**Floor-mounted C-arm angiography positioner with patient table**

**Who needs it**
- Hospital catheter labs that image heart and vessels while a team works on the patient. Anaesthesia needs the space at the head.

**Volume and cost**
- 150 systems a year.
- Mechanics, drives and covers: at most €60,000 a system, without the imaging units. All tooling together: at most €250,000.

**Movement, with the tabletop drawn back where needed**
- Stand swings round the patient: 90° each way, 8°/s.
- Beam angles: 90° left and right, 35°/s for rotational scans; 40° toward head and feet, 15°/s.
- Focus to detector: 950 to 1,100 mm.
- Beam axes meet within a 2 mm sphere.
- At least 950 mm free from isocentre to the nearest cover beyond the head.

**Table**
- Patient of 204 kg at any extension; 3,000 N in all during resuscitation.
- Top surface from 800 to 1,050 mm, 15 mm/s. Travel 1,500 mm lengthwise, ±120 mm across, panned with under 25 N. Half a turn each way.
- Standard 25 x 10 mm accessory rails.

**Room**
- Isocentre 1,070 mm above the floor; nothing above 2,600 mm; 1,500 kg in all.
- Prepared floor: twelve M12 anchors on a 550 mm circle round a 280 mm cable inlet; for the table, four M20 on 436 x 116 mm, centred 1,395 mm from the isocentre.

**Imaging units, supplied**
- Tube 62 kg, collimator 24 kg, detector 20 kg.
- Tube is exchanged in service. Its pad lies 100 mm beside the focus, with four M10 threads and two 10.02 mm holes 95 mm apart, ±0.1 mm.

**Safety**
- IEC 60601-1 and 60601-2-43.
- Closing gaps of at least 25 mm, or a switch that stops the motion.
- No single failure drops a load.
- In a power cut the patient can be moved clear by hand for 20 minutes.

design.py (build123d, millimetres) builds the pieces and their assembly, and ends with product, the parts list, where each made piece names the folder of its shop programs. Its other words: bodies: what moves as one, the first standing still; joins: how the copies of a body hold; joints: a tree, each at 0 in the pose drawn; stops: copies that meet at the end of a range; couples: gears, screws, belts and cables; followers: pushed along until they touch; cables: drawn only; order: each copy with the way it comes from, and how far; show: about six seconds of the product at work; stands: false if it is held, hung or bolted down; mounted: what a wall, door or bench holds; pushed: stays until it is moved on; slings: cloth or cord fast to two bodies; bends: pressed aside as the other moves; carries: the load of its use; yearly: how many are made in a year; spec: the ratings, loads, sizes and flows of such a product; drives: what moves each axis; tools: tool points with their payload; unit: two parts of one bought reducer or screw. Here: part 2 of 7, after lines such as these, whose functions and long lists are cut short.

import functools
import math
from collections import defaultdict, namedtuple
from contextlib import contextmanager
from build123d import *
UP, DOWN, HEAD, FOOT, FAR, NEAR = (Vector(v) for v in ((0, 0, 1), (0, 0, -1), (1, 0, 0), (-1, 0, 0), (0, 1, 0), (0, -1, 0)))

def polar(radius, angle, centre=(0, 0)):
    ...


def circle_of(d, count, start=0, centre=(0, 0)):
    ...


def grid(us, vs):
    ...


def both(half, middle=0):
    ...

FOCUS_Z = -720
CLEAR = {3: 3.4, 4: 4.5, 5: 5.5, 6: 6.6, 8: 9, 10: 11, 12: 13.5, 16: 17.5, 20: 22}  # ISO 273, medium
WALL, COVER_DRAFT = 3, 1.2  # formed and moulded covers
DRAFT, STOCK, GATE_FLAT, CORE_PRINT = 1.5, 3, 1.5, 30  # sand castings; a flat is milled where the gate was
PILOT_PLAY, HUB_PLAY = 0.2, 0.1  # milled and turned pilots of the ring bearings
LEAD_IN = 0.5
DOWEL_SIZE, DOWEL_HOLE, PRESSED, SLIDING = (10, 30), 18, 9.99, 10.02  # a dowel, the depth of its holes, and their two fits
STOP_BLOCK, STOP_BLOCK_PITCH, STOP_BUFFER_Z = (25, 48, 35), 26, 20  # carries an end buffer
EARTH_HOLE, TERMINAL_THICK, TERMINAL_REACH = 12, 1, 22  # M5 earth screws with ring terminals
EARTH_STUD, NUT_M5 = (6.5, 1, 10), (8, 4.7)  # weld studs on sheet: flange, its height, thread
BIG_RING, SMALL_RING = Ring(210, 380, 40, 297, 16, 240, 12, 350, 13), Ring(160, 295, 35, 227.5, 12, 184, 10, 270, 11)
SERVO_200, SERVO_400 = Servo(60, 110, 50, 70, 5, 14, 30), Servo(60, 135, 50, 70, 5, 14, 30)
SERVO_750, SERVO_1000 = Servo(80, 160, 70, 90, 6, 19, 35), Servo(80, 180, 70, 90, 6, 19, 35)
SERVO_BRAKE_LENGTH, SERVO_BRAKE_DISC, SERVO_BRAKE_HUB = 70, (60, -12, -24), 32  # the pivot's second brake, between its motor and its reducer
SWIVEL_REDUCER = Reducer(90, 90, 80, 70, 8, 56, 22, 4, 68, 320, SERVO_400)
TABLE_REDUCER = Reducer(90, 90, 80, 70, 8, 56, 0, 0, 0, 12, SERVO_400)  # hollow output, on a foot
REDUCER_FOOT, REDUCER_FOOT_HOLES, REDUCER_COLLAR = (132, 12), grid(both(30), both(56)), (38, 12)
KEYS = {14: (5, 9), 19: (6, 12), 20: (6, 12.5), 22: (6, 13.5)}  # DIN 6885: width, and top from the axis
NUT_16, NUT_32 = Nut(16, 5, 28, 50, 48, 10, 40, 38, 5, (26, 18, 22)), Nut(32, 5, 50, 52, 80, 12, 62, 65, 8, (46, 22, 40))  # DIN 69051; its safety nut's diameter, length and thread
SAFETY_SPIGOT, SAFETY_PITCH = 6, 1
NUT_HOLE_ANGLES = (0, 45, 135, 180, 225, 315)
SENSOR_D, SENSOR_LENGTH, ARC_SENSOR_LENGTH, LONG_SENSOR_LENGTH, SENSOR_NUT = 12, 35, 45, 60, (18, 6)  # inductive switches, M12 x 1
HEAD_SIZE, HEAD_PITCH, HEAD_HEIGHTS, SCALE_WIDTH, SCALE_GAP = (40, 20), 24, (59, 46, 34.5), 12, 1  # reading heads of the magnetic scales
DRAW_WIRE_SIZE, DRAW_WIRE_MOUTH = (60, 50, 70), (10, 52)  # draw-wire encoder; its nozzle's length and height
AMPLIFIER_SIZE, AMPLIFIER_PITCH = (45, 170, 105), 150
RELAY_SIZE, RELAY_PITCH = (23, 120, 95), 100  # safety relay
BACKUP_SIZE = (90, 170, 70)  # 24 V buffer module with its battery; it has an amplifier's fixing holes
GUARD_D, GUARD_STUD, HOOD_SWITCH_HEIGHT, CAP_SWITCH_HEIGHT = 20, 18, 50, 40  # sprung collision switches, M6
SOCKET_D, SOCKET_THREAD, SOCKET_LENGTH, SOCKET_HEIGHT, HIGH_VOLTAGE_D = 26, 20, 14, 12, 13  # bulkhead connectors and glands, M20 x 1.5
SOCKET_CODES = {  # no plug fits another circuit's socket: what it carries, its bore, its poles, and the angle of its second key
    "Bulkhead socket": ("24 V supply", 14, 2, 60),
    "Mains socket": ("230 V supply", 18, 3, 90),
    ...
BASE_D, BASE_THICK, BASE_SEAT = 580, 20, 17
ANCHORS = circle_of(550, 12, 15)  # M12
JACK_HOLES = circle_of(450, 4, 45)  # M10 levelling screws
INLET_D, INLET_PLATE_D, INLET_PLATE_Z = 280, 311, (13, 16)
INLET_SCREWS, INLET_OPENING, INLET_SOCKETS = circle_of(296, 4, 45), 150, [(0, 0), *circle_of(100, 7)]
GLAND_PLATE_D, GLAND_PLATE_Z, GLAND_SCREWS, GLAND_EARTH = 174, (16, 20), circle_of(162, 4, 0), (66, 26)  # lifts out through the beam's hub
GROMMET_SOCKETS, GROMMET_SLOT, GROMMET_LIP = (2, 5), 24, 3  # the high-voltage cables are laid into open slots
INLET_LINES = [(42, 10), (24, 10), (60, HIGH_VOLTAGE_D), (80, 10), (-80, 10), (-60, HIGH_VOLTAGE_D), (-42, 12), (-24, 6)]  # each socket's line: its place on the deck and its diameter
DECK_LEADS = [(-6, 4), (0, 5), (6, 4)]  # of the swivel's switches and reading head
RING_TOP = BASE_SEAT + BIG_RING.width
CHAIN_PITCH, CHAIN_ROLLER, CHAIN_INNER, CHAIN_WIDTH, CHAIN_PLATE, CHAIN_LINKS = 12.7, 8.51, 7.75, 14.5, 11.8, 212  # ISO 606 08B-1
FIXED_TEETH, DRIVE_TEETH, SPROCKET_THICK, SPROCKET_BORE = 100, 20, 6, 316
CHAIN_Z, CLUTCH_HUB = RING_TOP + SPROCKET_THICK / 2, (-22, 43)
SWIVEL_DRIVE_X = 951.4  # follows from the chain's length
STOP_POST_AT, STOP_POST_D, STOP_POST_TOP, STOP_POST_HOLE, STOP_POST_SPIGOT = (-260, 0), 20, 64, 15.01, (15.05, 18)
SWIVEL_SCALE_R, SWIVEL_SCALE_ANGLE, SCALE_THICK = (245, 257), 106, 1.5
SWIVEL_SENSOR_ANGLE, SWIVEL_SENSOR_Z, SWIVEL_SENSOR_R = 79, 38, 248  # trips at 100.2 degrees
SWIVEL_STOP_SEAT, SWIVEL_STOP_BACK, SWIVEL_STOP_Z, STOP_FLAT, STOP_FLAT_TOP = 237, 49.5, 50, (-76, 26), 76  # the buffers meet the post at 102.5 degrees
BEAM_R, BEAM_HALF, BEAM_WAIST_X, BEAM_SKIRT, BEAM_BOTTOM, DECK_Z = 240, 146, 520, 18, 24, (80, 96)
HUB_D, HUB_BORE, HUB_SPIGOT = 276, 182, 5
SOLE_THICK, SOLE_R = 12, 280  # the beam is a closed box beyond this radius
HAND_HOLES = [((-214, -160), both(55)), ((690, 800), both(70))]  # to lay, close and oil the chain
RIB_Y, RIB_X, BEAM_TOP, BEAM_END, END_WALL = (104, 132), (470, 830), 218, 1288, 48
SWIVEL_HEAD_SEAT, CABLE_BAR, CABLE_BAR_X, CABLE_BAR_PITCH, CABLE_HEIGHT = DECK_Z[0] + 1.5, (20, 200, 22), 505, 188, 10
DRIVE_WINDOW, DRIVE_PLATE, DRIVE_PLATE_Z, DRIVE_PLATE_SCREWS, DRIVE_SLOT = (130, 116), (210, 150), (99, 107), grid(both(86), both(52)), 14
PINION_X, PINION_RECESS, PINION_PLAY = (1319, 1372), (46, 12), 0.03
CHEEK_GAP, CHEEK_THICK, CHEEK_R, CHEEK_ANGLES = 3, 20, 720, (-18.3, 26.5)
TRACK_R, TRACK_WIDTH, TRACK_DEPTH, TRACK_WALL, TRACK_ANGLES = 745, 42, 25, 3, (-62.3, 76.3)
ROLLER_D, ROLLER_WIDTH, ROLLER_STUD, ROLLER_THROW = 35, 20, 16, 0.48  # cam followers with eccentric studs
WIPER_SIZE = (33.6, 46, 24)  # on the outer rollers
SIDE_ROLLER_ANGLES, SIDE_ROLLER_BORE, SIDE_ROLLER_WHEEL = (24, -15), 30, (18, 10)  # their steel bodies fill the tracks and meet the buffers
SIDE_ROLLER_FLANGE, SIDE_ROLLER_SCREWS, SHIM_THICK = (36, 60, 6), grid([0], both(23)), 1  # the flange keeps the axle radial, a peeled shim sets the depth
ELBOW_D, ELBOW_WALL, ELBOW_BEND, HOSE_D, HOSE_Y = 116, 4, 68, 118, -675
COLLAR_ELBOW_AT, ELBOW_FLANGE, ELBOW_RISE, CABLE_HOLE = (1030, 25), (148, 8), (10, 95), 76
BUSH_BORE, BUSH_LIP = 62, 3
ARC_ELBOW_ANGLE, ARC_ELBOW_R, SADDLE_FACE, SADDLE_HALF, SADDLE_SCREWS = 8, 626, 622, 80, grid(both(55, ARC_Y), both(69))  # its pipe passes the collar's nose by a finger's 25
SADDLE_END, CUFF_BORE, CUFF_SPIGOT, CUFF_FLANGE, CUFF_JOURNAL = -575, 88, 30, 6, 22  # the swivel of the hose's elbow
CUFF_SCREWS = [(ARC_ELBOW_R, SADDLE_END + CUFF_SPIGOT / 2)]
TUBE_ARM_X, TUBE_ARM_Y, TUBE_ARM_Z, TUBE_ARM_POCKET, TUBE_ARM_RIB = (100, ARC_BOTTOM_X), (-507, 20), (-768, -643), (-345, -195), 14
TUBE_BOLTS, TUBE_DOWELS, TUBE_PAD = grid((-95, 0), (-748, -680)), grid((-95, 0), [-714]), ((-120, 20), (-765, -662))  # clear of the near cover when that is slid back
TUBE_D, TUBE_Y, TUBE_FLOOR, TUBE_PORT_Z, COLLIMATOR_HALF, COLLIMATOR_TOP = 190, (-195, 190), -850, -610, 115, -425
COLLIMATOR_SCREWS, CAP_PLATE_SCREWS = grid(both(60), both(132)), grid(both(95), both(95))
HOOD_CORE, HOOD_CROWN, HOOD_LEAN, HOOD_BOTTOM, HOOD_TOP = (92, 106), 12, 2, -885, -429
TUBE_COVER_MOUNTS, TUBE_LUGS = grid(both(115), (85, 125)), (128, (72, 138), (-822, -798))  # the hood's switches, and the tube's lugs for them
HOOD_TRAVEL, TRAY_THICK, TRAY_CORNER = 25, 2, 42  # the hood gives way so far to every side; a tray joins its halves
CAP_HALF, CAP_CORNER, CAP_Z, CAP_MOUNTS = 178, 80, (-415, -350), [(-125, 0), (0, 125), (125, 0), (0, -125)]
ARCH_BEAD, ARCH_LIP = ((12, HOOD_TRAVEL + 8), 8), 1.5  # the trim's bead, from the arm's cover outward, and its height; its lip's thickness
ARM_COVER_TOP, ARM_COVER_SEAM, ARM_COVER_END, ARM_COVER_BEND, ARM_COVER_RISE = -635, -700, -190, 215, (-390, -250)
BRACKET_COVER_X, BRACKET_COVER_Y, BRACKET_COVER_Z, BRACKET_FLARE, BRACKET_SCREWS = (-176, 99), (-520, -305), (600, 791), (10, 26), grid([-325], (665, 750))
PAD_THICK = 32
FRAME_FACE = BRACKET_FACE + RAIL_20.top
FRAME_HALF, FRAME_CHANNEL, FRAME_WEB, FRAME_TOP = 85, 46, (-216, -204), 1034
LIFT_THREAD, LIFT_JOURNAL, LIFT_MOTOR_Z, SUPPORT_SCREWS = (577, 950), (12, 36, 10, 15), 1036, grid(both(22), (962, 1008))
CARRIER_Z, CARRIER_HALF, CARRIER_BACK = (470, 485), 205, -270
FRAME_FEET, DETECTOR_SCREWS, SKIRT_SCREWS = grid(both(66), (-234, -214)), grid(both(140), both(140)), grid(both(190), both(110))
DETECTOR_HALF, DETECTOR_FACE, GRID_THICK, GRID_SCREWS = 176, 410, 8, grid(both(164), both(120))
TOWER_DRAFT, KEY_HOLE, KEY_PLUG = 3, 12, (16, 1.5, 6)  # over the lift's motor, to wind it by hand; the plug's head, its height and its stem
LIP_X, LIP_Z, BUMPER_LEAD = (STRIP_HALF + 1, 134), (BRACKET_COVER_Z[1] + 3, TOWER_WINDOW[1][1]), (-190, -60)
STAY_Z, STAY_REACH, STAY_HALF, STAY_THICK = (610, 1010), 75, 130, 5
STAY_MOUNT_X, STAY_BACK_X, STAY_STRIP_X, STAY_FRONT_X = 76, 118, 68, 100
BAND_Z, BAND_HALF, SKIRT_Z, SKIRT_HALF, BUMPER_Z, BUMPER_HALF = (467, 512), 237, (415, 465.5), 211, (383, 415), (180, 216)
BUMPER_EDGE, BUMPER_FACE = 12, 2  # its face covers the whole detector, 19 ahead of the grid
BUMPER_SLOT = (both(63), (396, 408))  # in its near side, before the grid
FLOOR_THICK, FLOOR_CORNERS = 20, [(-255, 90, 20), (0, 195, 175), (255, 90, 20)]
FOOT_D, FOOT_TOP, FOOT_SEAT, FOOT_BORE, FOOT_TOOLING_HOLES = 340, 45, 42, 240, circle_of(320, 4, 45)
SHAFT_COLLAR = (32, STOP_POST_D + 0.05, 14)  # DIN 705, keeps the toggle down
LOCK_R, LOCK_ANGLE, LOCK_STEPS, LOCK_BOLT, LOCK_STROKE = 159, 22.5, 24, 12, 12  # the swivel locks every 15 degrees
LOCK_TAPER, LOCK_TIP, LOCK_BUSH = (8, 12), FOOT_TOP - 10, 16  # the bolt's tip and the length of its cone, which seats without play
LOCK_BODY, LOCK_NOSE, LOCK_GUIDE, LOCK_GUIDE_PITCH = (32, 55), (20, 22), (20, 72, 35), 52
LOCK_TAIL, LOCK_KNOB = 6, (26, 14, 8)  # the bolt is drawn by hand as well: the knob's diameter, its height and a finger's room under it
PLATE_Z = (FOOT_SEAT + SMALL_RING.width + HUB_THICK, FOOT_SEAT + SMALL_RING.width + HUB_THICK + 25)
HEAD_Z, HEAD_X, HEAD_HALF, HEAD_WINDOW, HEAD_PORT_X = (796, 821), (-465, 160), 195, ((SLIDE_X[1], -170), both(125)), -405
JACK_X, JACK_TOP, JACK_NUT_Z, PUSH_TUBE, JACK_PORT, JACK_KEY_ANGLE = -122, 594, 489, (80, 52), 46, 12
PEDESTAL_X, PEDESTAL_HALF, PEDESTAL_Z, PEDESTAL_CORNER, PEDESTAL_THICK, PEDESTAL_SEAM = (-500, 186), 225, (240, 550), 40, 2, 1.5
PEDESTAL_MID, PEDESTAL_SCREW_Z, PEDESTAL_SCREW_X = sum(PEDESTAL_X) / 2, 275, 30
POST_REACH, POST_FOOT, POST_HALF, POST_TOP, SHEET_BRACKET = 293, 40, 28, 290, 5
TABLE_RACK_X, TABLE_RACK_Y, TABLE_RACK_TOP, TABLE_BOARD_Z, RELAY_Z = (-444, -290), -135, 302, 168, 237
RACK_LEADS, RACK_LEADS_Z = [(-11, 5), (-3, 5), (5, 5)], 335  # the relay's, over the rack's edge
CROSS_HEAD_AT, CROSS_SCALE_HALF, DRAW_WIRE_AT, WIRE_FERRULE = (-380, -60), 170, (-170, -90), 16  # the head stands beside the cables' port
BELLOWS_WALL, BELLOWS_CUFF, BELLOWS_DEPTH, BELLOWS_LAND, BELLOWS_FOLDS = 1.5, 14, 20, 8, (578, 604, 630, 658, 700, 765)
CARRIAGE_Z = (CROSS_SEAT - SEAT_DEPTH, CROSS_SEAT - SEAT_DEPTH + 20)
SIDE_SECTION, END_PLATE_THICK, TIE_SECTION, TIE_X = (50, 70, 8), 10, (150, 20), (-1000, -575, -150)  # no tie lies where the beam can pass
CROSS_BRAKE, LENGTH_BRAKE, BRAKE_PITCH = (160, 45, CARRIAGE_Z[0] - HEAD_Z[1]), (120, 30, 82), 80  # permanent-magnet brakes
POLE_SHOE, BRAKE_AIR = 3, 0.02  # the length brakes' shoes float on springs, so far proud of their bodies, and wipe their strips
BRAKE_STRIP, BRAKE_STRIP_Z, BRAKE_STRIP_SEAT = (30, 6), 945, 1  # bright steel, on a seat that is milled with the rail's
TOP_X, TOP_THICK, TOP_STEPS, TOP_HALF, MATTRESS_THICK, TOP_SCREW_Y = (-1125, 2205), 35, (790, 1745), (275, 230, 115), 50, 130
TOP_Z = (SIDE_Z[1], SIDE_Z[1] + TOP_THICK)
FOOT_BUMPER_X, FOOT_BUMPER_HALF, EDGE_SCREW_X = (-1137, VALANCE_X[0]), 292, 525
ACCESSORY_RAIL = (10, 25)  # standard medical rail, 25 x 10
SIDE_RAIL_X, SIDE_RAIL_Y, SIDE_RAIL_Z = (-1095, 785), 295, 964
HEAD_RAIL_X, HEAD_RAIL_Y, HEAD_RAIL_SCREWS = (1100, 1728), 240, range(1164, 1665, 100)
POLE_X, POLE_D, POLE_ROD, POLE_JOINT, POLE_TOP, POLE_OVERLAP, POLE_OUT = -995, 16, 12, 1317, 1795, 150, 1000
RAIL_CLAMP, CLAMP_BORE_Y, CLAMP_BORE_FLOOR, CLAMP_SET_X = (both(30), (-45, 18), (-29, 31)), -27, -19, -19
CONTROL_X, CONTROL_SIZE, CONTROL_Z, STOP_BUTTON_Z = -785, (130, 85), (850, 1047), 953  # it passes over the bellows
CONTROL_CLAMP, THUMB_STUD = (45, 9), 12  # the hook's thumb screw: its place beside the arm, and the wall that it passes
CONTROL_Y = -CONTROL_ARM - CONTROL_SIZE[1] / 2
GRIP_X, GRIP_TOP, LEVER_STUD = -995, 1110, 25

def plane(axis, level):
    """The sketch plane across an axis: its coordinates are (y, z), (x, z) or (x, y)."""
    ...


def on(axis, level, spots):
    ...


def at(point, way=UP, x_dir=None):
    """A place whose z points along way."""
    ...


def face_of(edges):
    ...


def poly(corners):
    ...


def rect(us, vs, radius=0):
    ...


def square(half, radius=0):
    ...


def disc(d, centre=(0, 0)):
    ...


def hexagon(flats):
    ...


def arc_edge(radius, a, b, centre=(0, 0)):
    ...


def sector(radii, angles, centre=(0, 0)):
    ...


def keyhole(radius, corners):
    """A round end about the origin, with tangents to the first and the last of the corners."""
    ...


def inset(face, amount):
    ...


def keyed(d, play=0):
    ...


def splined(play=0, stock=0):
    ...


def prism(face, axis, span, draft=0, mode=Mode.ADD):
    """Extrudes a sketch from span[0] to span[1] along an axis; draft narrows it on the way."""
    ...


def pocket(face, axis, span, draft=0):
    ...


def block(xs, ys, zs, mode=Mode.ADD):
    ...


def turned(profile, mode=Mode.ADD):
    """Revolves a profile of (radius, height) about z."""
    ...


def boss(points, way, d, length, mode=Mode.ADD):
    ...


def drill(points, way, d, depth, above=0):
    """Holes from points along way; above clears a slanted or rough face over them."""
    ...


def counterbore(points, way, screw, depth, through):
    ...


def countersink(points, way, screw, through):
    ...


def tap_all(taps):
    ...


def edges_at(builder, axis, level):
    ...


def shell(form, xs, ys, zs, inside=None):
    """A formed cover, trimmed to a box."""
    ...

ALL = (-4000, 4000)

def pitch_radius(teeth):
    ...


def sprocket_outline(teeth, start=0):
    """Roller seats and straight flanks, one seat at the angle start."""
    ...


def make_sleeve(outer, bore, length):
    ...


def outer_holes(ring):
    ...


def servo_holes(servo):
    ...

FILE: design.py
def servo_brake_core(end, play):
    """The room of the brake's shaft, disc and hub."""
    (d, top, bottom), shaft, hub = SERVO_BRAKE_DISC, SERVO_1000.shaft / 2 + play, SERVO_BRAKE_HUB / 2 + play
    return [(0, 6), (shaft, 6), (shaft, top + play), (d / 2 + play, top + play), (d / 2 + play, bottom - play), (hub, bottom - play), (hub, end), (0, end)]


def servo_brake_socket(out):
    return Vector(SERVO_1000.side / 2 + out, 0, -SERVO_BRAKE_LENGTH / 2)


def make_servo_brake():
    """It has the motor's flange at z = 0, and a seat for the motor behind."""
    servo, back = SERVO_1000, -SERVO_BRAKE_LENGTH
    with BuildPart() as housing:
        prism(square(servo.side / 2, 4), "z", (0, back))
        boss([(0, 0, 0)], UP, servo.pilot - PILOT_PLAY, 3)
        boss([servo_brake_socket(0)], HEAD, 12, 10)
        drill([(0, 0, back)], UP, servo.pilot, 4)
        drill(on("z", 0, servo_holes(servo)), DOWN, CLEAR[servo.screw], SERVO_BRAKE_LENGTH)
        turned(servo_brake_core(back, 0.03), mode=Mode.SUBTRACT)
    return housing.part


def make_servo_brake_shaft():
    servo, mouth = SERVO_1000, 6 - SERVO_BRAKE_LENGTH
    with BuildPart() as shaft:
        turned(servo_brake_core(mouth, 0))
        prism(keyed(servo.shaft), "z", (6, servo.shaft_length))
        pocket(keyed(servo.shaft, 0.02), "z", (mouth, servo.shaft_length + 1 - SERVO_BRAKE_LENGTH))
    return shaft.part


def reducer_holes(reducer, angle=0, centre=(0, 0)):
    return circle_of(reducer.pitch * math.sqrt(2), 4, 45 + angle, centre)


def reducer_taps(reducer):
    faces = [(on("z", z, reducer_holes(reducer)), way, reducer.screw, 2 * reducer.screw) for z, way in ((0, DOWN), (-reducer.height, UP))]
    flange = on("x", reducer.neck, [(y, z - reducer.height / 2) for y, z in servo_holes(reducer.servo)])
    return [(flange, FOOT, reducer.servo.screw, 14), *faces * bool(reducer.shaft)]


def wheel_radius(reducer):
    return max(reducer.shaft, 22) / 2 + 13


def reducer_core(reducer, play):
    """The room of the output wheel and its shaft."""
    wheel, h = wheel_radius(reducer) + play, reducer.height
    return [(0, 3), (wheel - 9, 3), (wheel - 9, play - 12), (wheel, play - 12), (wheel, 12 - h - play), (0, 12 - h - play)]


def make_reducer(reducer):
    """Right-angle servo reducer: the output along z, the motor's flange on +x."""
    servo, middle = reducer.servo, (0, -reducer.height / 2)
    with BuildPart() as housing:
        prism(square(reducer.side / 2, 8), "z", (0, -reducer.height))
        prism(rect(both(servo.side / 2), both(servo.side / 2, middle[1]), 5), "x", (reducer.side / 2, reducer.neck))
        if reducer.shaft:
            for z, way in ((0, UP), (-reducer.height, DOWN)):  # a pilot on each face
                boss([(0, 0, z)], way, reducer.pilot - PILOT_PLAY, 3)
        else:
            prism(rect(both(reducer.side / 2), both(REDUCER_FOOT[0] / 2), 8), "z", (-reducer.height, REDUCER_FOOT[1] - reducer.height))
            drill(on("z", -reducer.height, REDUCER_FOOT_HOLES), UP, CLEAR[8], REDUCER_FOOT[1])
        turned(reducer_core(reducer, 0.03), mode=Mode.SUBTRACT)
        for d, depth in ((servo.pilot, 4), (servo.shaft + 8.06, 10)):
            drill(on("x", reducer.neck, [middle]), FOOT, d, depth)
        drill(on("x", reducer.neck - 10, [middle]), FOOT, servo.shaft + 14.06, reducer.neck - wheel_radius(reducer) - 1)
        tap_all(reducer_taps(reducer))
    return housing.part


def make_reducer_input(reducer):
    """The clamping hub, about the motor's axis and flange."""
    servo, end = reducer.servo, reducer.neck - wheel_radius(reducer) - 0.1
    with BuildPart() as hub:
        turned([(0, 6), (servo.shaft / 2 + 4, 6), (servo.shaft / 2 + 4, 10.03), (servo.shaft / 2 + 7, 10.03), (servo.shaft / 2 + 7, end), (0, end)])
        pocket(keyed(servo.shaft, 0.02), "z", (6, servo.shaft_length + 1))
    return hub.part


def shaft_taps(reducer):
    """In the shaft's end, or over the key of a hollow output."""
    d, height = REDUCER_COLLAR
    return [([Vector(0, 0, reducer.shaft_length)], DOWN, *((8, 19) if reducer.shaft in KEYS else (10, 24))) if reducer.shaft else ([Vector(d / 2, 0, height / 2)], FOOT, 6, 7)]


def make_reducer_output(reducer):
    with BuildPart() as output:
        turned(reducer_core(reducer, 0))
        if reducer.shaft:
            prism(disc(reducer.shaft + 8), "z", (3, reducer.shoulder))
            prism(keyed(reducer.shaft) if reducer.shaft in KEYS else splined(), "z", (reducer.shoulder, reducer.shaft_length))
        else:
            prism(disc(REDUCER_COLLAR[0]), "z", (0.5, REDUCER_COLLAR[1]))
            pocket(keyed(20, 0.02), "z", (REDUCER_COLLAR[1], -50))
        tap_all(shaft_taps(reducer))
    return output.part


def rail_section(rail, play=0):
    w, waist, h = rail.width / 2 + play, rail.waist / 2 + play, rail.height
    side = [(w, 0), (w, 0.35 * h - play), (waist, 0.5 * h - play), (waist, 0.62 * h), (w, 0.76 * h), (w, h + play)]
    return poly([*side, *[(-y, z) for y, z in side[::-1]]])


def make_rail(rail, span, screws):
    with BuildPart() as track:
        prism(rail_section(rail), "x", span)
        counterbore(on("z", rail.height, grid(screws, [0])), DOWN, rail.screw, rail.sink, rail.height)
    return track.part


def block_taps(rail):
    return [(on("z", rail.top, grid(both(rail.along / 2), both(rail.apart / 2))), DOWN, rail.thread, rail.deep)]


def make_block(rail):
    with BuildPart() as carriage:
        prism(rect(both(rail.block_width / 2), (rail.gap, rail.top), 1), "x", both(0.35 * rail.block_length))
        prism(rect(both(rail.block_width / 2 - 1), (rail.gap, rail.top - 1), 2), "x", both(rail.block_length / 2))  # end caps
        pocket(rail_section(rail, 0.03), "x", both(rail.block_length))
        tap_all(block_taps(rail))
    return carriage.part


def nut_holes(nut, centre=(0, 0)):
    return [polar(nut.circle / 2, a, centre) for a in NUT_HOLE_ANGLES]


def safety_seat(nut):
    """The safety nut sits on the lower end: the small nut hangs flange up, the large one flange down."""
    return at((0, 0, nut.length - nut.thick), DOWN) if nut is NUT_16 else Pos(0, 0, -nut.thick)


def safety_taps(nut):
    seat = safety_seat(nut)
    return [([seat.position], seat.z_axis.direction, nut.safety[2], SAFETY_SPIGOT + 2, SAFETY_PITCH)]


def make_ball_nut(nut):
    """The flange seats with its upper face on z = 0."""
    with BuildPart() as ball_nut:
        prism(disc(nut.flange) & rect(ALL, both(nut.flats / 2)), "z", (0, -nut.thick))
        boss([(0, 0, 0)], UP, nut.body - PILOT_PLAY, nut.length - nut.thick)
        drill(on("z", 0, nut_holes(nut)), DOWN, CLEAR[nut.hole], nut.thick)
        drill([(0, 0, -nut.thick)], UP, nut.screw + 0.1, nut.length)
        tap_all(safety_taps(nut))
    return ball_nut.part


def make_safety_nut(nut):
    """Screwed into the ball nut's end, it runs clear in the screw's groove until the balls are lost."""
    d, length, thread = nut.safety
    with BuildPart() as safety_nut:
        prism(disc(d), "z", (0, -length))
        boss([(0, 0, 0)], UP, thread, SAFETY_SPIGOT)
        drill([(0, 0, -length)], UP, nut.screw + 0.4, length + SAFETY_SPIGOT)
        chamfer(edges_at(safety_nut, "z", -length).sort_by(SortBy.RADIUS)[-1], 1)
    return safety_nut.part


def lift_screw_taps():
    return [([Vector(0, 0, LIFT_THREAD[0])], UP, 8, 19)]


def make_lift_screw():
    journal, journal_length, end, end_length = LIFT_JOURNAL
    with BuildPart() as screw:
        prism(disc(NUT_16.screw), "z", LIFT_THREAD)
        prism(disc(journal), "z", (LIFT_THREAD[1], LIFT_THREAD[1] + journal_length))
        prism(disc(end) & rect((-end, end / 2 - 1), ALL), "z", (LIFT_THREAD[1] + journal_length, LIFT_THREAD[1] + journal_length + end_length))
        tap_all(lift_screw_taps())
    return screw.part


def coupling_taps():
    return [([Vector(0, -15, LIFT_MOTOR_Z - below)], FAR, 5, 15 - d / 2 + 1) for below, d in ((42, LIFT_JOURNAL[2]), (21, SERVO_200.shaft))]


def make_lift_coupling():
    start = LIFT_THREAD[1] + LIFT_JOURNAL[1]
    with BuildPart() as coupling:
        prism(disc(30), "z", (start, LIFT_MOTOR_Z - 12))
        pocket(disc(LIFT_JOURNAL[2]) & rect((-10, LIFT_JOURNAL[2] / 2 - 1), ALL), "z", (start, start + LIFT_JOURNAL[3] + 1))
        pocket(keyed(SERVO_200.shaft, 0.02), "z", (LIFT_MOTOR_Z, LIFT_MOTOR_Z - SERVO_200.shaft_length - 1))
        tap_all(coupling_taps())
    return coupling.part


def support_taps():
    return [(on("z", LIFT_MOTOR_Z, servo_holes(SERVO_200)), DOWN, 5, 12), (on("y", FRAME_WEB[0] - FRAME_FACE, SUPPORT_SCREWS), NEAR, 6, 12)]


def make_lift_support():
    """Motor bracket with the screw's pair of angular contact bearings."""
    half = FRAME_WEB[0] - FRAME_FACE
    with BuildPart() as support:
        prism(rect(both(32), both(half), 2), "z", (LIFT_THREAD[1] + 0.03, LIFT_MOTOR_Z))
        drill([(0, 0, LIFT_THREAD[1])], UP, LIFT_JOURNAL[0] + 0.04, LIFT_JOURNAL[1])
        drill([(0, 0, LIFT_MOTOR_Z)], DOWN, SERVO_200.pilot, 4)
        drill([(0, 0, LIFT_MOTOR_Z)], DOWN, 34, LIFT_MOTOR_Z - LIFT_THREAD[1] - LIFT_JOURNAL[1] + 0.03)
        block(both(14), (-half, 0), (LIFT_THREAD[1] + LIFT_JOURNAL[1], LIFT_MOTOR_Z - 12), Mode.SUBTRACT)  # window for the coupling's key
        tap_all(support_taps())
    return support.part


def table_screw_taps():
    return [([Vector(0, 0, JACK_TOP)], DOWN, 10, 24)]


def make_table_screw():
    seat = PLATE_Z[1] + TABLE_REDUCER.height + REDUCER_COLLAR[1]
    with BuildPart() as screw:
        prism(disc(NUT_32.screw), "z", (seat, JACK_TOP))
        prism(keyed(20), "z", (seat, seat - 58))
        tap_all(table_screw_taps())
    return screw.part


def chain_pins():
    """Pin centres, clockwise from where the upper run leaves the fixed sprocket."""
    big, small = pitch_radius(FIXED_TEETH), pitch_radius(DRIVE_TEETH)
    lean = math.degrees(math.asin((big - small) / SWIVEL_DRIVE_X))
    run, wrap = SWIVEL_DRIVE_X * math.cos(math.radians(lean)) / CHAIN_PITCH, DRIVE_TEETH * (0.5 - lean / 180)
    drive = (SWIVEL_DRIVE_X, 0)
    for s in range(CHAIN_LINKS):
        if s < run:
            yield polar(s * CHAIN_PITCH, -lean, polar(big, 90 - lean))
        elif s < run + wrap:
            yield polar(small, 90 - lean - (s - run) * 360 / DRIVE_TEETH, drive)
        elif s < 2 * run + wrap:
            yield polar((s - run - wrap) * CHAIN_PITCH, 180 + lean, polar(small, lean - 90, drive))
        else:
            yield polar(big, 90 - lean + (CHAIN_LINKS - s) * 360 / FIXED_TEETH)


def seat_angle(centre_x):
    """Where a roller lies on the sprocket at centre_x."""
    x, y = min(chain_pins(), key=lambda p: abs(p[1]) + 1000 * (abs(p[0] - centre_x) > 250))
    return math.degrees(math.atan2(y, x - centre_x))


def make_chain():
    lean = math.degrees(math.asin((pitch_radius(FIXED_TEETH) - pitch_radius(DRIVE_TEETH)) / SWIVEL_DRIVE_X))

    def loop(out):
        big, small = arc_edge(pitch_radius(FIXED_TEETH) + out, 90 - lean, 270 + lean), arc_edge(pitch_radius(DRIVE_TEETH) + out, lean - 90, 90 - lean, (SWIVEL_DRIVE_X, 0))
        return face_of([big, Edge.make_line(big @ 1, small @ 0), small, Edge.make_line(small @ 1, big @ 0)])

    with BuildPart() as chain:
        for side in (-1, 1):
            prism(loop(CHAIN_PLATE / 2) - loop(-CHAIN_PLATE / 2), "z", (side * CHAIN_INNER / 2, side * CHAIN_WIDTH / 2))
        boss(on("z", -CHAIN_INNER / 2, chain_pins()), UP, CHAIN_ROLLER, CHAIN_INNER)
    return chain.part


def make_clutch_sprocket():
    with BuildPart() as clutch:
        prism(sprocket_outline(DRIVE_TEETH, seat_angle(SWIVEL_DRIVE_X)), "z", both(SPROCKET_THICK / 2))
        turned([(0, CLUTCH_HUB[0]), (22, CLUTCH_HUB[0]), (22, -12), (31, -12), (31, 12), (20, 12), (20, CLUTCH_HUB[1]), (0, CLUTCH_HUB[1])])  # friction discs and adjusting nut
        pocket(keyed(SWIVEL_REDUCER.shaft + PINION_PLAY, PINION_PLAY), "z", CLUTCH_HUB)
    return clutch.part


def make_cam_follower():
    with BuildPart() as follower:
        turned([(0, -CHEEK_THICK - 11), (ROLLER_STUD / 2, -CHEEK_THICK - 11), (ROLLER_STUD / 2, 0), (13, 0), (13, 2), (ROLLER_D / 2, 2, 0.6), (ROLLER_D / 2, ROLLER_WIDTH, 0.6), (0, ROLLER_WIDTH)])
        pocket(hexagon(6), "z", (-CHEEK_THICK - 11, -CHEEK_THICK - 5))
    return follower.part


def make_track_wiper():
    """Clips round a cam follower's collar, and fills the track before and behind its roller."""
    width, length, height = WIPER_SIZE
    with BuildPart() as wiper:
        prism(rect(both(width / 2), both(length / 2), 2), "z", (0, height))
        drill([(0, 0, height)], DOWN, ROLLER_D + 1, height - 1.8)
        drill([(0, 0, 0)], UP, 26, height)
    return wiper.part


def side_roller_flange():
    width, length, _ = SIDE_ROLLER_FLANGE
    return rect(both(width / 2), both(length / 2), 12) - [disc(CLEAR[6], spot) for spot in SIDE_ROLLER_SCREWS]


def make_side_roller():
    """Goes through the cheek, whose inner face is z = 0; the wheel's axle lies along x."""
    reach, seat, (wheel, width) = CHEEK_GAP + TRACK_DEPTH - TRACK_WALL - 0.03, -CHEEK_THICK - SHIM_THICK, SIDE_ROLLER_WHEEL
    with BuildPart() as roller:
        prism(disc(SIDE_ROLLER_BORE - PILOT_PLAY), "z", (seat, reach - 2))
        chamfer(edges_at(roller, "z", reach - 2), LEAD_IN)
        prism(side_roller_flange(), "z", (seat, seat - SIDE_ROLLER_FLANGE[2]))
        boss([(-width / 2, 0, reach - wheel / 2)], HEAD, wheel, width)
    return roller.part


def make_roller_shim():
    with BuildPart() as shim:
        prism(side_roller_flange() - disc(SIDE_ROLLER_BORE + 0.5), "z", (0, SHIM_THICK))
    return shim.part


def make_sensor(length):
    """Inductive switch: its face on z = 0, the body behind it."""
    with BuildPart() as sensor:
        turned([(0, 0), (SENSOR_D / 2 - 0.5, 0), (SENSOR_D / 2, -0.5), (SENSOR_D / 2, -length), (0, -length)])
    return sensor.part


def head_taps():
    return [(on("z", 0, grid(both(HEAD_PITCH / 2), [0])), UP, 4, 12)]


def make_reading_head(length):
    with BuildPart() as head:
        prism(rect(both(HEAD_SIZE[0] / 2), both(HEAD_SIZE[1] / 2), 3), "z", (0, length))
        tap_all(head_taps())
    return head.part


def make_scale(radii, angles, width):
    with BuildPart() as strip:
        prism(sector(radii, angles), "z", (0, width))
    return strip.part


def make_straight_scale():
    with BuildPart() as strip:
        Box(SCALE_WIDTH, 2 * CROSS_SCALE_HALF, SCALE_THICK, align=(Align.CENTER, Align.CENTER, Align.MAX))
    return strip.part


def make_draw_wire_encoder():
    """Its wire leaves toward -x."""
    (length, width, height), (nozzle, z) = DRAW_WIRE_SIZE, DRAW_WIRE_MOUTH
    with BuildPart() as encoder:
        prism(rect(both(length / 2), (0, height), 6), "y", both(width / 2))
        boss([(-length / 2, 0, z)], FOOT, 12, nozzle)
        tap_all(head_taps())
    return encoder.part


def relay_taps():
    return [(on("z", 0, grid([0], both(RELAY_PITCH / 2))), UP, 4, 10)]


def make_safety_relay():
    width, length, height = RELAY_SIZE
    with BuildPart() as relay:
        prism(rect(both(width / 2), both(length / 2), 1), "z", (0, height))
        for y in both(length / 2):  # terminal steps
            block(both(width), both(12, y), (height - 20, height), Mode.SUBTRACT)
        tap_all(relay_taps())
    return relay.part


def amplifier_taps():
    return [(on("z", 0, grid([0], both(AMPLIFIER_PITCH / 2))), UP, 4, 12)]


def make_amplifier():
    width, length, height = AMPLIFIER_SIZE
    with BuildPart() as amplifier:
        prism(rect(both(width / 2), both(length / 2), 2), "z", (0, height))
        for z in range(15, height - 10, 12):  # cooling fins
            block((width / 2 - 10, width / 2), both(length / 2), (z, z + 6), Mode.SUBTRACT)
        for y in both(length / 2 + 4):  # plugs for supply and bus, motor and encoder
            block((-18, 6), both(4, y), (25, 85))
        tap_all(amplifier_taps())
    return amplifier.part


def make_backup_supply():
    width, length, height = BACKUP_SIZE
    with BuildPart() as backup:
        prism(rect(both(width / 2), both(length / 2), 4), "z", (0, height))
        block(both(20), (-length / 2 - 8, -length / 2), (20, 50))  # plugs for its input and output
        tap_all(amplifier_taps())
    return backup.part


def guard_taps(height):
    return [([Vector(0, 0, height)], DOWN, 6, 8)]


def make_collision_switch(height):
    """Carries a cover on its spring, under a rubber boot; a push from any side opens its contact. Drawn as one piece."""
    r, base, top = GUARD_D / 2, 0.35 * height, height - 4
    with BuildPart() as switch:
        turned([(0, -GUARD_STUD), (3, -GUARD_STUD), (3, 0), (r, 0), (r, base), *((r - 2 * (k % 2), base + (top - base) * k / 4) for k in range(1, 5)), (r, height), (0, height)])
        tap_all(guard_taps(height))
    return switch.part


def make_buffer(d, length, thread, stud_length):
    with BuildPart() as buffer:
        prism(disc(d), "z", (0, length))
        boss([(0, 0, 0)], DOWN, thread, stud_length)
    return buffer.part


def make_coupling(bore=8, depth=SOCKET_HEIGHT + SOCKET_LENGTH):
    """A bulkhead hose coupling, or the shell of a socket."""
    with BuildPart() as coupling:
        turned([(0, -SOCKET_LENGTH), (SOCKET_THREAD / 2, -SOCKET_LENGTH), (SOCKET_THREAD / 2, 0), (SOCKET_D / 2, 0), (SOCKET_D / 2, 4), (11, 4), (11, SOCKET_HEIGHT), (0, SOCKET_HEIGHT)])
        drill([(0, 0, SOCKET_HEIGHT)], DOWN, bore, depth)
    return coupling.part


def make_socket(kind):
    (_, bore, poles, code), floor = SOCKET_CODES[kind], SOCKET_HEIGHT / 2
    with BuildPart() as socket:
        add(make_coupling(bore, SOCKET_HEIGHT - floor))
        for angle in (0, code):  # keys
            prism(Rot(0, 0, angle) * rect(both(1, bore / 2), both(1.5)), "z", (floor, SOCKET_HEIGHT))
        boss(on("z", floor, circle_of(bore - 6, poles)), UP, 1.5, 4)
    return socket.part


def grommet_slot(grown, end):
    """From a cable on +x outward."""
    start, half = math.hypot(*INLET_SOCKETS[1]), GROMMET_SLOT / 2 + grown
    return (disc(2 * half, (start, 0)) + rect((start, end), both(half))).face()


def make_split_grommet():
    (low, high), end = GLAND_PLATE_Z, INLET_OPENING / 2 - 0.2
    with BuildPart() as grommet:
        prism(grommet_slot(GROMMET_LIP, end) & disc(2 * end), "z", (low - GROMMET_LIP, high + SOCKET_HEIGHT))
        pocket(grommet_slot(2 * GROMMET_LIP, end + 1) - grommet_slot(0, end + 2), "z", GLAND_PLATE_Z)
        pocket(disc(HIGH_VOLTAGE_D + 0.1, INLET_SOCKETS[1]), "z", ALL)
    return grommet.part


def shaft_collar_taps():
    outer, bore, width = SHAFT_COLLAR
    return [([Vector(-outer / 2, 0, width / 2)], HEAD, 6, (outer - bore) / 2 + 1)]


def make_shaft_collar():
    with BuildPart() as collar:
        add(make_sleeve(*SHAFT_COLLAR))
        tap_all(shaft_collar_taps())
    return collar.part


def make_earth_stud():
    flange, height, length = EARTH_STUD
    with BuildPart() as earth_stud:
        turned([(0, 0), (flange / 2, 0), (flange / 2, height), (2.5, height), (2.5, height + length), (0, height + length)])
    return earth_stud.part


def make_earth_terminal():
    with BuildPart() as terminal:
        prism(disc(10) + rect((0, 12), both(2)) - disc(5.3), "z", (0, TERMINAL_THICK))
        boss([(10, 0, 2.5)], HEAD, 5, TERMINAL_REACH - 10)
    return terminal.part


def cable_bar_screws():
    return grid([CABLE_BAR_X], both(CABLE_BAR_PITCH / 2))


def make_cable_bar():
    width, length, height = CABLE_BAR
    with BuildPart() as bar:
        prism(rect(both(width / 2, CABLE_BAR_X), both(length / 2), 3), "z", (0, height))
        for y, d in INLET_LINES + DECK_LEADS:
            drill([(CABLE_BAR_X - width / 2, y, CABLE_HEIGHT)], HEAD, d + 0.2, width)
        drill(on("z", 0, cable_bar_screws()), UP, CLEAR[5], height)
    return bar.part

def make_cord_grip():
    """Stands on the upper edge of the table's rack, whose middle is x = 0, under the relay's upper screw."""
    ys, screw = (TABLE_RACK_Y - 5, TABLE_RACK_Y + SHEET_BRACKET + 5), RELAY_Z + RELAY_PITCH / 2
    with BuildPart() as grip:
        prism(rect((-18, 12), (screw - 9, RACK_LEADS_Z + 10), 5), "y", ys)
        block(ALL, (TABLE_RACK_Y, 0), (0, TABLE_RACK_TOP), Mode.SUBTRACT)
        drill([(0, ys[0], screw)], FAR, CLEAR[4], 5)
        for x, d in RACK_LEADS:
            drill([(x, ys[0], RACK_LEADS_Z)], FAR, d + 0.2, ys[1] - ys[0])
    return grip.part


def make_cable_bush():
    r, lip = CABLE_HOLE / 2, BUSH_LIP
    with BuildPart() as bush:
        turned([(BUSH_BORE / 2, -lip), (r + lip, -lip), (r + lip, 0), (r, 0), (r, CHEEK_THICK), (r + lip, CHEEK_THICK), (r, CHEEK_THICK + lip), (BUSH_BORE / 2, CHEEK_THICK + lip)])
    return bush.part


def cuff_taps():
    return [(on("z", way.Z * (ELBOW_D / 2 - ELBOW_WALL), CUFF_SCREWS), -way, 5, 9) for way in (UP, DOWN)]


def make_hose_swivel():
    """The fixed half of the swivel elbow: a spigot with two pads, a flange, and a journal with a lip."""
    centre, bore, neck = (ARC_ELBOW_R, 0), ELBOW_D - 2 * ELBOW_WALL, SADDLE_END - CUFF_FLANGE
    with BuildPart() as cuff:
        prism(disc(bore - 2, centre) + (disc(bore - 0.06, centre) & rect(both(8, ARC_ELBOW_R), ALL)), "y", (SADDLE_END + CUFF_SPIGOT, SADDLE_END))
        for d, ys in ((ELBOW_D, (SADDLE_END, neck)), (bore - 8, (neck, neck - CUFF_JOURNAL)), (bore - 2, (neck - CUFF_JOURNAL + 6, neck - CUFF_JOURNAL))):
            prism(disc(d, centre), "y", ys)
        pocket(disc(CUFF_BORE, centre), "y", ALL)
        tap_all(cuff_taps())
    return cuff.part


def make_hose_elbow():
    centre, bore, start = (ARC_ELBOW_R, 0), ELBOW_D - 2 * ELBOW_WALL, SADDLE_END - CUFF_FLANGE - 0.04
    with BuildPart() as elbow:
        elbow_pipe(ELBOW_D, centre, start, ELBOW_RISE[1])
        elbow_pipe(bore, centre, start, ELBOW_RISE[1], Mode.SUBTRACT)
        prism(disc(bore + 2, centre) - disc(bore - 7.9, centre), "y", (start, start - CUFF_JOURNAL + 6.08))
    return elbow.part


def brake_taps():
    return [(on("z", 0, grid(both(BRAKE_PITCH / 2), [0])), UP, 6, 14)]


def make_brake(size):
    length, width, height = size
    with BuildPart() as brake:
        prism(rect(both(length / 2), both(width / 2), 2), "z", (0, height))
        tap_all(brake_taps())
    return brake.part


def make_length_brake():
    """Its pole shoe looks toward +y."""
    length, width, _ = LENGTH_BRAKE
    with BuildPart() as brake:
        add(make_brake(LENGTH_BRAKE))
        prism(rect(both(length / 2 - 4), both(BRAKE_STRIP[0] / 2, BRAKE_STRIP_Z - CARRIAGE_Z[1]), 2), "y", (width / 2, width / 2 + POLE_SHOE))
    return brake.part


def make_swivel_lock():
    """A solenoid that draws its sprung bolt; it seats on z = 0."""
    (d, height), (thread, nose) = LOCK_BODY, LOCK_NOSE
    with BuildPart() as lock:
        turned([(0, -nose), (thread / 2, -nose), (thread / 2, 0), (d / 2, 0), (d / 2, height, 2), (0, height)])
        drill([(0, 0, -nose)], UP, LOCK_BOLT + 0.06, nose + 5)
        drill([(0, 0, 3.5)], UP, LOCK_BOLT + 4.06, 21.5 + LOCK_STROKE)  # the cone seats before the bolt's head does
        drill([(0, 0, height)], DOWN, LOCK_TAIL + 0.06, height)
    return lock.part


def make_lock_bolt():
    r, tip, (knob, height, under) = LOCK_BOLT / 2, LOCK_TIP - PLATE_Z[1], LOCK_KNOB
    low = LOCK_BODY[1] + under
    with BuildPart() as bolt:
        turned([(0, tip), (LOCK_TAPER[0] / 2, tip), (r, tip + LOCK_TAPER[1]), (r, 5), (r + 2, 5), (r + 2, 25), (LOCK_TAIL / 2, 25), (LOCK_TAIL / 2, low), (knob / 2, low + 4, 2), (knob / 2, low + height, 4), (0, low + height)])
    return bolt.part


def make_lock_bush():
    cone = lambda z: (LOCK_TAPER[0] / 2 + (LOCK_BOLT - LOCK_TAPER[0]) / 2 * (z - LOCK_TIP) / LOCK_TAPER[1], z)
    r, throat = LOCK_BUSH / 2, cone(LOCK_TIP - 2)
    with BuildPart() as bush:
        turned([(throat[0], FLOOR_THICK), (r - LEAD_IN, FLOOR_THICK), (r, FLOOR_THICK + 1), (r, FOOT_TOP), cone(FOOT_TOP), throat])
    return bush.part


def tube_cover_mounts(side):
    """Places on the inside of a cover half's floor; z points out through it."""
    return [hood_lean(side) * at((x, side * y, HOOD_BOTTOM + WALL), DOWN) for x, y in TUBE_COVER_MOUNTS]


def hood_switches(side):
    """Their seats on the tube; z points at the hood's floor."""
    return [mount * Pos(0, 0, -TRAY_THICK - HOOD_SWITCH_HEIGHT) for mount in tube_cover_mounts(side)]


def tube_taps():
    feet = [([seat.position], -seat.z_axis.direction, 6, GUARD_STUD + 4) for side in (-1, 1) for seat in hood_switches(side)]
    return [(on("x", TUBE_ARM_X[0], TUBE_BOLTS), FOOT, 10, 22), (on("z", TUBE_PORT_Z, COLLIMATOR_SCREWS), DOWN, 6, 14), *feet]


def tube_ports():
    """Two high-voltage receptacles, two coolant couplings, and the anode motor's socket."""
    return on("y", TUBE_Y[0] - 12, [(x, FOCUS_Z + z) for x, z in ((-20, -25), (-20, 25), (20, 0), (25, -40), (25, 40))])


def make_x_ray_tube():
    with BuildPart() as tube:
        prism(disc(TUBE_D, (0, FOCUS_Z)), "y", TUBE_Y)
        fillet(tube.edges().filter_by(GeomType.CIRCLE), 18)
        prism(rect(*TUBE_PAD, 8), "x", (0, TUBE_ARM_X[0]))  # mounting pad
        drill(on("x", TUBE_ARM_X[0], TUBE_DOWELS), FOOT, SLIDING, DOWEL_HOLE)
        prism(rect(both(75), both(145), 10), "z", (FOCUS_Z + 40, TUBE_PORT_Z))  # port
        prism(rect(both(80), both(130), 15), "z", (FOCUS_Z, TUBE_FLOOR))  # heat exchanger
        boss(tube_ports(), FAR, 26, 14)
        for side in (-1, 1):
            prism(rect(both(TUBE_LUGS[0]), sorted(side * y for y in TUBE_LUGS[1]), 12), "z", TUBE_LUGS[2])
        for points, way, *_ in tube_taps()[2:]:
            boss(points, way, GUARD_D, 20)
        tap_all(tube_taps())
    return tube.part


def collimator_taps():
    return [(on("z", COLLIMATOR_TOP, CAP_PLATE_SCREWS), DOWN, 5, 14)]


def make_collimator():
    with BuildPart() as collimator:
        prism(square(COLLIMATOR_HALF, 18), "z", (TUBE_PORT_Z, COLLIMATOR_TOP))
        prism(rect(both(75), both(145), 10), "z", (TUBE_PORT_Z, TUBE_PORT_Z + 10))
        pocket(square(70, 5), "z", (COLLIMATOR_TOP, COLLIMATOR_TOP - 25))  # window over the blades
        boss([(0, -COLLIMATOR_HALF, TUBE_PORT_Z + 60)], NEAR, 18, 10)
        drill(on("z", TUBE_PORT_Z, COLLIMATOR_SCREWS), UP, CLEAR[6], 10)
        tap_all(collimator_taps())
    return collimator.part


def detector_taps():
    return [(on("z", CARRIER_Z[0], DETECTOR_SCREWS), DOWN, 8, 16), (on("z", DETECTOR_FACE, GRID_SCREWS), UP, 4, 10)]


def make_detector():
    with BuildPart() as detector:
        prism(square(DETECTOR_HALF, 15), "z", (DETECTOR_FACE, CARRIER_Z[0]))
        prism(rect(both(45), (-20, 30), 5), "z", (CARRIER_Z[0], CARRIER_Z[1] + 28))  # connector block
        tap_all(detector_taps())
    return detector.part


def make_scatter_grid():
    with BuildPart() as scatter_grid:
        prism(square(DETECTOR_HALF, 15), "z", (DETECTOR_FACE - GRID_THICK, DETECTOR_FACE))
        countersink(on("z", DETECTOR_FACE - GRID_THICK, GRID_SCREWS), UP, 4, GRID_THICK)
    return scatter_grid.part


def make_detector_bumper():
    with BuildPart() as bumper:
        prism(square(BUMPER_HALF[1], 36), "z", BUMPER_Z)
        fillet(edges_at(bumper, "z", BUMPER_Z[0]), BUMPER_EDGE)
        chamfer(edges_at(bumper, "z", BUMPER_Z[1]), 6)
        pocket(square(BUMPER_HALF[0], 16), "z", BUMPER_Z)
        pocket(rect(*BUMPER_SLOT, 5.9), "y", (-BUMPER_HALF[1], 0))
        drill(on("z", BUMPER_Z[1], SKIRT_SCREWS), DOWN, 12, 4)  # room for the skirt's screws
        drill(on("z", BUMPER_Z[1], SKIRT_SCREWS), DOWN, 6, BUMPER_Z[1] - BUMPER_Z[0])  # and for their key
    return bumper.part


def make_bumper_face():
    """Whatever touches it presses the bumper's switching strip."""
    with BuildPart() as face:
        prism(square(BUMPER_HALF[1] - BUMPER_EDGE, 24), "z", (BUMPER_Z[0], BUMPER_Z[0] - BUMPER_FACE))
        drill(on("z", BUMPER_Z[0], SKIRT_SCREWS), DOWN, 6, BUMPER_FACE)
    return face.part


def make_bracket_pad():
    flare = BRACKET_FLARE[0]
    with BuildPart() as pad:
        prism(rect((BRACKET_COVER_X[0] - flare - BRACKET_COVER_X[1], 45), (BRACKET_COVER_Y[0] - flare, BRACKET_COVER_Y[1] - 30), 25), "z", (-PAD_THICK, 0))
        fillet(edges_at(pad, "z", -PAD_THICK), 10)
    return pad.part


def make_arch_trim():
    """Its bead sticks to the edge of the hood's window; its soft lip shuts the gap round the arm's cover, and folds when the hood gives way."""
    ((inner, outer), height), ys = ARCH_BEAD, (ARM_COVER_RISE[0] + 100, ARM_COVER_END + 20)
    skin, crest, lip_face = hood_form(0), hood_form(height), hood_form(ARCH_LIP)
    with BuildPart() as groove:
        prism(arch(inner), "y", ys)
        add(lip_face, mode=Mode.SUBTRACT)
    with BuildPart() as trim:
        prism(arch(outer) - arch(0.3), "y", ys)
        add(crest, mode=Mode.INTERSECT)
        add(skin, mode=Mode.SUBTRACT)
        add(groove.part, mode=Mode.SUBTRACT)
    return trim.part


def make_cap_seal():
    """Soft foam on the rim of one half of the hood, up to the cap."""
    with BuildPart() as seal:
        shell(lambda: hood_form(0), ALL, (ALL[0], -0.4), (HOOD_TOP, CAP_Z[0] - 0.5), hood_form(-WALL))
    return seal.part


def bellows_form(wall, bottom):
    """The pleats as (offset from the pedestal cover, height), less a wall."""
    out, top, land = -PEDESTAL_THICK - 0.05, HEAD_Z[1] + BELLOWS_WALL, BELLOWS_LAND / 2
    crests = [PEDESTAL_Z[1] + 2, *BELLOWS_FOLDS, top - 2 * land]
    profile = [(out, bottom)]
    for low, high in zip(crests, crests[1:]):
        profile += [(out, low + land), (-BELLOWS_DEPTH, (low + high) / 2 - land / 2), (-BELLOWS_DEPTH, (low + high) / 2 + land / 2), (out, high - land)]
    points = [Vector(*p) for p in (*profile, (out, top), (-BELLOWS_DEPTH, top))]
    normals = [(b - a).normalized().rotate(Axis.Z, 90) for a, b in zip(points, points[1:])]
    rows = [points[0] + normals[0] * wall, *(p + (m + n) * (wall / (1 + m.dot(n))) for p, m, n in zip(points[1:], normals, normals[1:]))]
    end = PEDESTAL_X[1] - PEDESTAL_MID
    return Solid.make_loft([plane("z", p.Y) * rect(both(end + p.X), both(PEDESTAL_HALF + p.X), PEDESTAL_CORNER + p.X).outer_wire() for p in rows], ruled=True)


def make_bellows():
    bottom = PEDESTAL_Z[1] - BELLOWS_CUFF
    with BuildPart() as bellows:
        add(bellows_form(0, bottom))
        add(bellows_form(BELLOWS_WALL, bottom - 1), mode=Mode.SUBTRACT)
        pocket(rect((HEAD_X[0] + 25 - PEDESTAL_MID, HEAD_X[1] - 25 - PEDESTAL_MID), both(HEAD_HALF - 25), 20), "z", (HEAD_Z[1] - 1, HEAD_Z[1] + 3))
    return bellows.part


def top_outline(back):
    """Foot section, trunk and head, set back from the tabletop's edge."""
    wide, trunk, head = (half - back for half in TOP_HALF)
    side = [(TOP_X[0] + 2 * back, wide, 40), (TOP_STEPS[0], wide, 60), (TOP_STEPS[0] + 110, trunk, 60), (TOP_STEPS[1] - back, trunk, 50), (TOP_STEPS[1] + 130 - back, head, 60), (TOP_X[1] - back, head, 70)]
    return poly([*[(x, -y, r) for x, y, r in side], *side[::-1]])


def top_taps():
    edges = ((TOP_HALF[0], [EDGE_SCREW_X]), (TOP_HALF[1], HEAD_RAIL_SCREWS))
    sides = [(on("y", side * half, grid(xs, [sum(TOP_Z) / 2])), NEAR * side, 6, 16) for half, xs in edges for side in (-1, 1)]
    return [(on("z", TOP_Z[0], grid(TIE_X, both(TOP_SCREW_Y))), UP, 10, 22), *sides]


def make_tabletop():
    with BuildPart() as top:
        prism(top_outline(0), "z", TOP_Z)
        fillet(edges_at(top, "z", TOP_Z[1]), 4)
        tap_all(top_taps())
    return top.part


def make_foot_bumper():
    with BuildPart() as bumper:
        prism(rect(FOOT_BUMPER_X, both(FOOT_BUMPER_HALF), 16), "z", TOP_Z)
        fillet(edges_at(bumper, "z", TOP_Z[0]) + edges_at(bumper, "z", TOP_Z[1]), 5)
        pocket(top_outline(0), "z", TOP_Z)
    return bumper.part


def make_mattress():
    with BuildPart() as mattress:
        prism(top_outline(8), "z", (TOP_Z[1], TOP_Z[1] + MATTRESS_THICK))
        fillet(edges_at(mattress, "z", TOP_Z[1] + MATTRESS_THICK), 32)
        fillet(edges_at(mattress, "z", TOP_Z[1]), 12)
    return mattress.part


def control_taps():
    x, wall = CONTROL_CLAMP
    return [([Vector(x, -wall, 0)], FAR, 5, wall), ([Vector(CONTROL_SIZE[0] / 2, CONTROL_Y, STOP_BUTTON_Z - SIDE_RAIL_Z)], FOOT, 16, 30, 1)]


def make_control_unit():
    """Hangs on the rail, whose outer face is y = 0 and whose middle is z = 0."""
    (low, high), (width, depth) = (z - SIDE_RAIL_Z for z in CONTROL_Z), CONTROL_SIZE
    outline, hook = rect(both(width / 2), both(depth / 2, CONTROL_Y), 28), (-22, ACCESSORY_RAIL[1] / 2 + 8)
    with BuildPart() as unit:
        prism(outline, "z", (low, high))
        fillet(edges_at(unit, "z", low) + edges_at(unit, "z", high), 14)
        pocket(square(2 * width) - inset(outline, 2), "z", (low + 66, low + 70))
        block(both(30), (CONTROL_Y, 0), hook)  # arm
        block((-30, CONTROL_CLAMP[0] + 12), (-CONTROL_CLAMP[1], ACCESSORY_RAIL[0] + 6), hook)
        block(ALL, (-0.2, ACCESSORY_RAIL[0]), (hook[0], ACCESSORY_RAIL[1] / 2), Mode.SUBTRACT)
        tap_all(control_taps())
        boss([(-10, CONTROL_Y, high)], UP, 18, 28)  # joystick
        boss([(0, CONTROL_Y, low)], DOWN, 16, 14)  # cable gland
    return unit.part


def make_stop_button():
    with BuildPart() as button:
        turned([(0, -28), (8, -28), (8, 0), (11, 0), (11, 8), (15, 8), (15, 18, 6), (0, 18)])
    return button.part


def make_panning_grip():
    height = GRIP_TOP - SIDE_RAIL_Z - CLAMP_BORE_FLOOR
    with BuildPart() as grip:
        turned([(0, 0), (POLE_D / 2, 0), (POLE_D / 2, height - 75), (20, height - 70, 4), (20, height - 4, 6), (8, height - 4), (8, height), (0, height)])
    return grip.part


def make_clamping_lever(length):
    """M8 stud from z = 0 down."""
    with BuildPart() as lever:
        boss([(0, 0, 0)], DOWN, 8, length)
        turned([(0, 0), (8, 0), (10, 24, 3), (0, 24)])
        prism(poly([(0, 12), (48, 22, 3), (48, 31, 3), (0, 22)]), "y", both(6))
    return lever.part


def make_thumb_screw():
    with BuildPart() as screw:
        turned([(0, -THUMB_STUD), (2.5, -THUMB_STUD), (2.5, 0), (8, 0, 1), (8, 8, 1), (0, 8)])
    return screw.part


def make_key_plug():
    head, height, stem = KEY_PLUG
    with BuildPart() as plug:
        turned([(0, -stem), (KEY_HOLE / 2 - 1, -stem), (KEY_HOLE / 2 + 0.1, -WALL - 1), (KEY_HOLE / 2 + 0.1, 0), (head / 2, 0), (head / 2, height, 1), (0, height)])
    return plug.part


def make_sealing_lip():
    with BuildPart() as lip:
        block(LIP_X, both(1), LIP_Z)
        drill([(STAY_BACK_X, -1, STAY_Z[1] + STAY_REACH)], FAR, 11, 2)
    return lip.part


# ==== Floor swivel and L-arm


def make_baseplate():
    with BuildPart() as plate:
        prism(disc(BASE_D) - disc(INLET_D), "z", (0, BASE_THICK))
        pocket(disc(BIG_RING.outer + PILOT_PLAY), "z", (BASE_THICK, BASE_SEAT))
        pocket(disc(INLET_PLATE_D), "z", (BASE_SEAT, INLET_PLATE_Z[0]))
        counterbore(on("z", BASE_THICK, ANCHORS), DOWN, 12, 13, BASE_THICK)
        for spots, d in ((outer_holes(BIG_RING), 12), (JACK_HOLES, 10), (INLET_SCREWS, 3), ([STOP_POST_AT], STOP_POST_HOLE)):
            drill(on("z", 0, spots), UP, d, BASE_THICK)
    return plate.part


def make_inlet_plate():
    with BuildPart() as plate:
        prism(disc(INLET_PLATE_D - 1) - disc(INLET_OPENING), "z", INLET_PLATE_Z)
        drill(on("z", INLET_PLATE_Z[1], GLAND_SCREWS), DOWN, 4, 3)
        countersink(on("z", INLET_PLATE_Z[1], INLET_SCREWS), DOWN, 3, 3)
    return plate.part


def grommet_places():
    return [Rot(0, 0, math.degrees(math.atan2(*INLET_SOCKETS[k][::-1]))) for k in GROMMET_SOCKETS]


def make_gland_plate():
    thick = GLAND_PLATE_Z[1] - GLAND_PLATE_Z[0]
    with BuildPart() as plate:
        prism(disc(GLAND_PLATE_D), "z", GLAND_PLATE_Z)
        for place in grommet_places():
            pocket(place * grommet_slot(0, GLAND_PLATE_D), "z", GLAND_PLATE_Z)
        sockets = [spot for k, spot in enumerate(INLET_SOCKETS) if k not in GROMMET_SOCKETS]
        for spots, d in ((sockets, SOCKET_THREAD + 0.5), (GLAND_SCREWS, CLEAR[4]), ([polar(*GLAND_EARTH)], 5)):
            drill(on("z", GLAND_PLATE_Z[1], spots), DOWN, d, thick)
    return plate.part


def make_stop_post():
    with BuildPart() as post:
        spigot, low, top = STOP_POST_SPIGOT[0] / 2, -STOP_POST_SPIGOT[1], STOP_POST_TOP - BASE_THICK  # pressed into the baseplate
        turned([(0, low), (spigot - LEAD_IN, low), (spigot, low + 1), (spigot, 0), (STOP_POST_D / 2, 0), (STOP_POST_D / 2, top - 1), (STOP_POST_D / 2 - 1, top), (0, top)])
    return post.part


def make_fixed_sprocket():
    with BuildPart() as sprocket:
        prism(sprocket_outline(FIXED_TEETH, seat_angle(0)) - disc(SPROCKET_BORE), "z", (0, SPROCKET_THICK))
        drill(on("z", 0, outer_holes(BIG_RING)), UP, CLEAR[12], SPROCKET_THICK)
    return sprocket.part


def beam_plan(radius, half, end):
    return keyhole(radius, [(BEAM_WAIST_X, -half, 300), (end, -half, 8), (end, half, 8), (BEAM_WAIST_X, half, 300)])


def drive_rect(size, radius):
    return rect(both(size[0] / 2, SWIVEL_DRIVE_X), both(size[1] / 2), radius)


def drive_plate_screws():
    return [(SWIVEL_DRIVE_X + x, y) for x, y in DRIVE_PLATE_SCREWS]


def stop_screws(place=Location(), height=0):
    return [(place * Pos(0, y, height)).position for y in both(STOP_BLOCK_PITCH / 2)]


def make_stop_block():
    """Stands on z = 0; its buffer points along x."""
    thick, length, height = STOP_BLOCK
    with BuildPart() as stop:
        Box(thick, length, height, align=(Align.CENTER, Align.CENTER, Align.MIN))
        countersink(stop_screws(height=height), DOWN, 8, height)
        drill([(thick / 2, 0, STOP_BUFFER_Z)], FOOT, 8, thick)
    return stop.part


def on_flat(side, radius, along, z):
    """A place on one of the beam's two milled flats: z points outward, x toward the stop post."""
    return Rot(0, 0, side * SWIVEL_SENSOR_ANGLE) * at((radius, side * along, z), HEAD, FAR * side)


def swivel_stop(side):
    return on_flat(side, SWIVEL_STOP_SEAT, -SWIVEL_STOP_BACK, SWIVEL_STOP_Z)


@functools.cache
def beam_core():
    """The room for the chain, with prints under the head and through each window."""
    (parting, deck), sole, low = DECK_Z, BEAM_BOTTOM + SOLE_THICK, BEAM_BOTTOM - CORE_PRINT
    plan, hub = beam_plan(BEAM_R - BEAM_SKIRT, BEAM_HALF - BEAM_SKIRT + 2, BEAM_END - END_WALL), RING_TOP - HUB_SPIGOT - STOCK
    with BuildPart() as core:
        prism(plan, "z", (sole, parting), DRAFT)
        fillet(edges_at(core, "z", parting), 4)
        prism(plan & disc(2 * SOLE_R), "z", (sole, low), DRAFT)
        pocket(disc(HUB_D), "z", (parting, hub), DRAFT)
        fillet(edges_at(core, "z", parting).filter_by(lambda e: e.is_closed), 5)
        prism(disc(HUB_BORE), "z", (hub, deck + CORE_PRINT), DRAFT)
        for window in (drive_rect(DRIVE_WINDOW, 15), *(rect(*hole, 25) for hole in HAND_HOLES)):
            prism(window, "z", (parting - 10, deck + CORE_PRINT), DRAFT)
        prism(drive_rect(DRIVE_WINDOW, 15), "z", (sole, low), DRAFT)
    return core.part
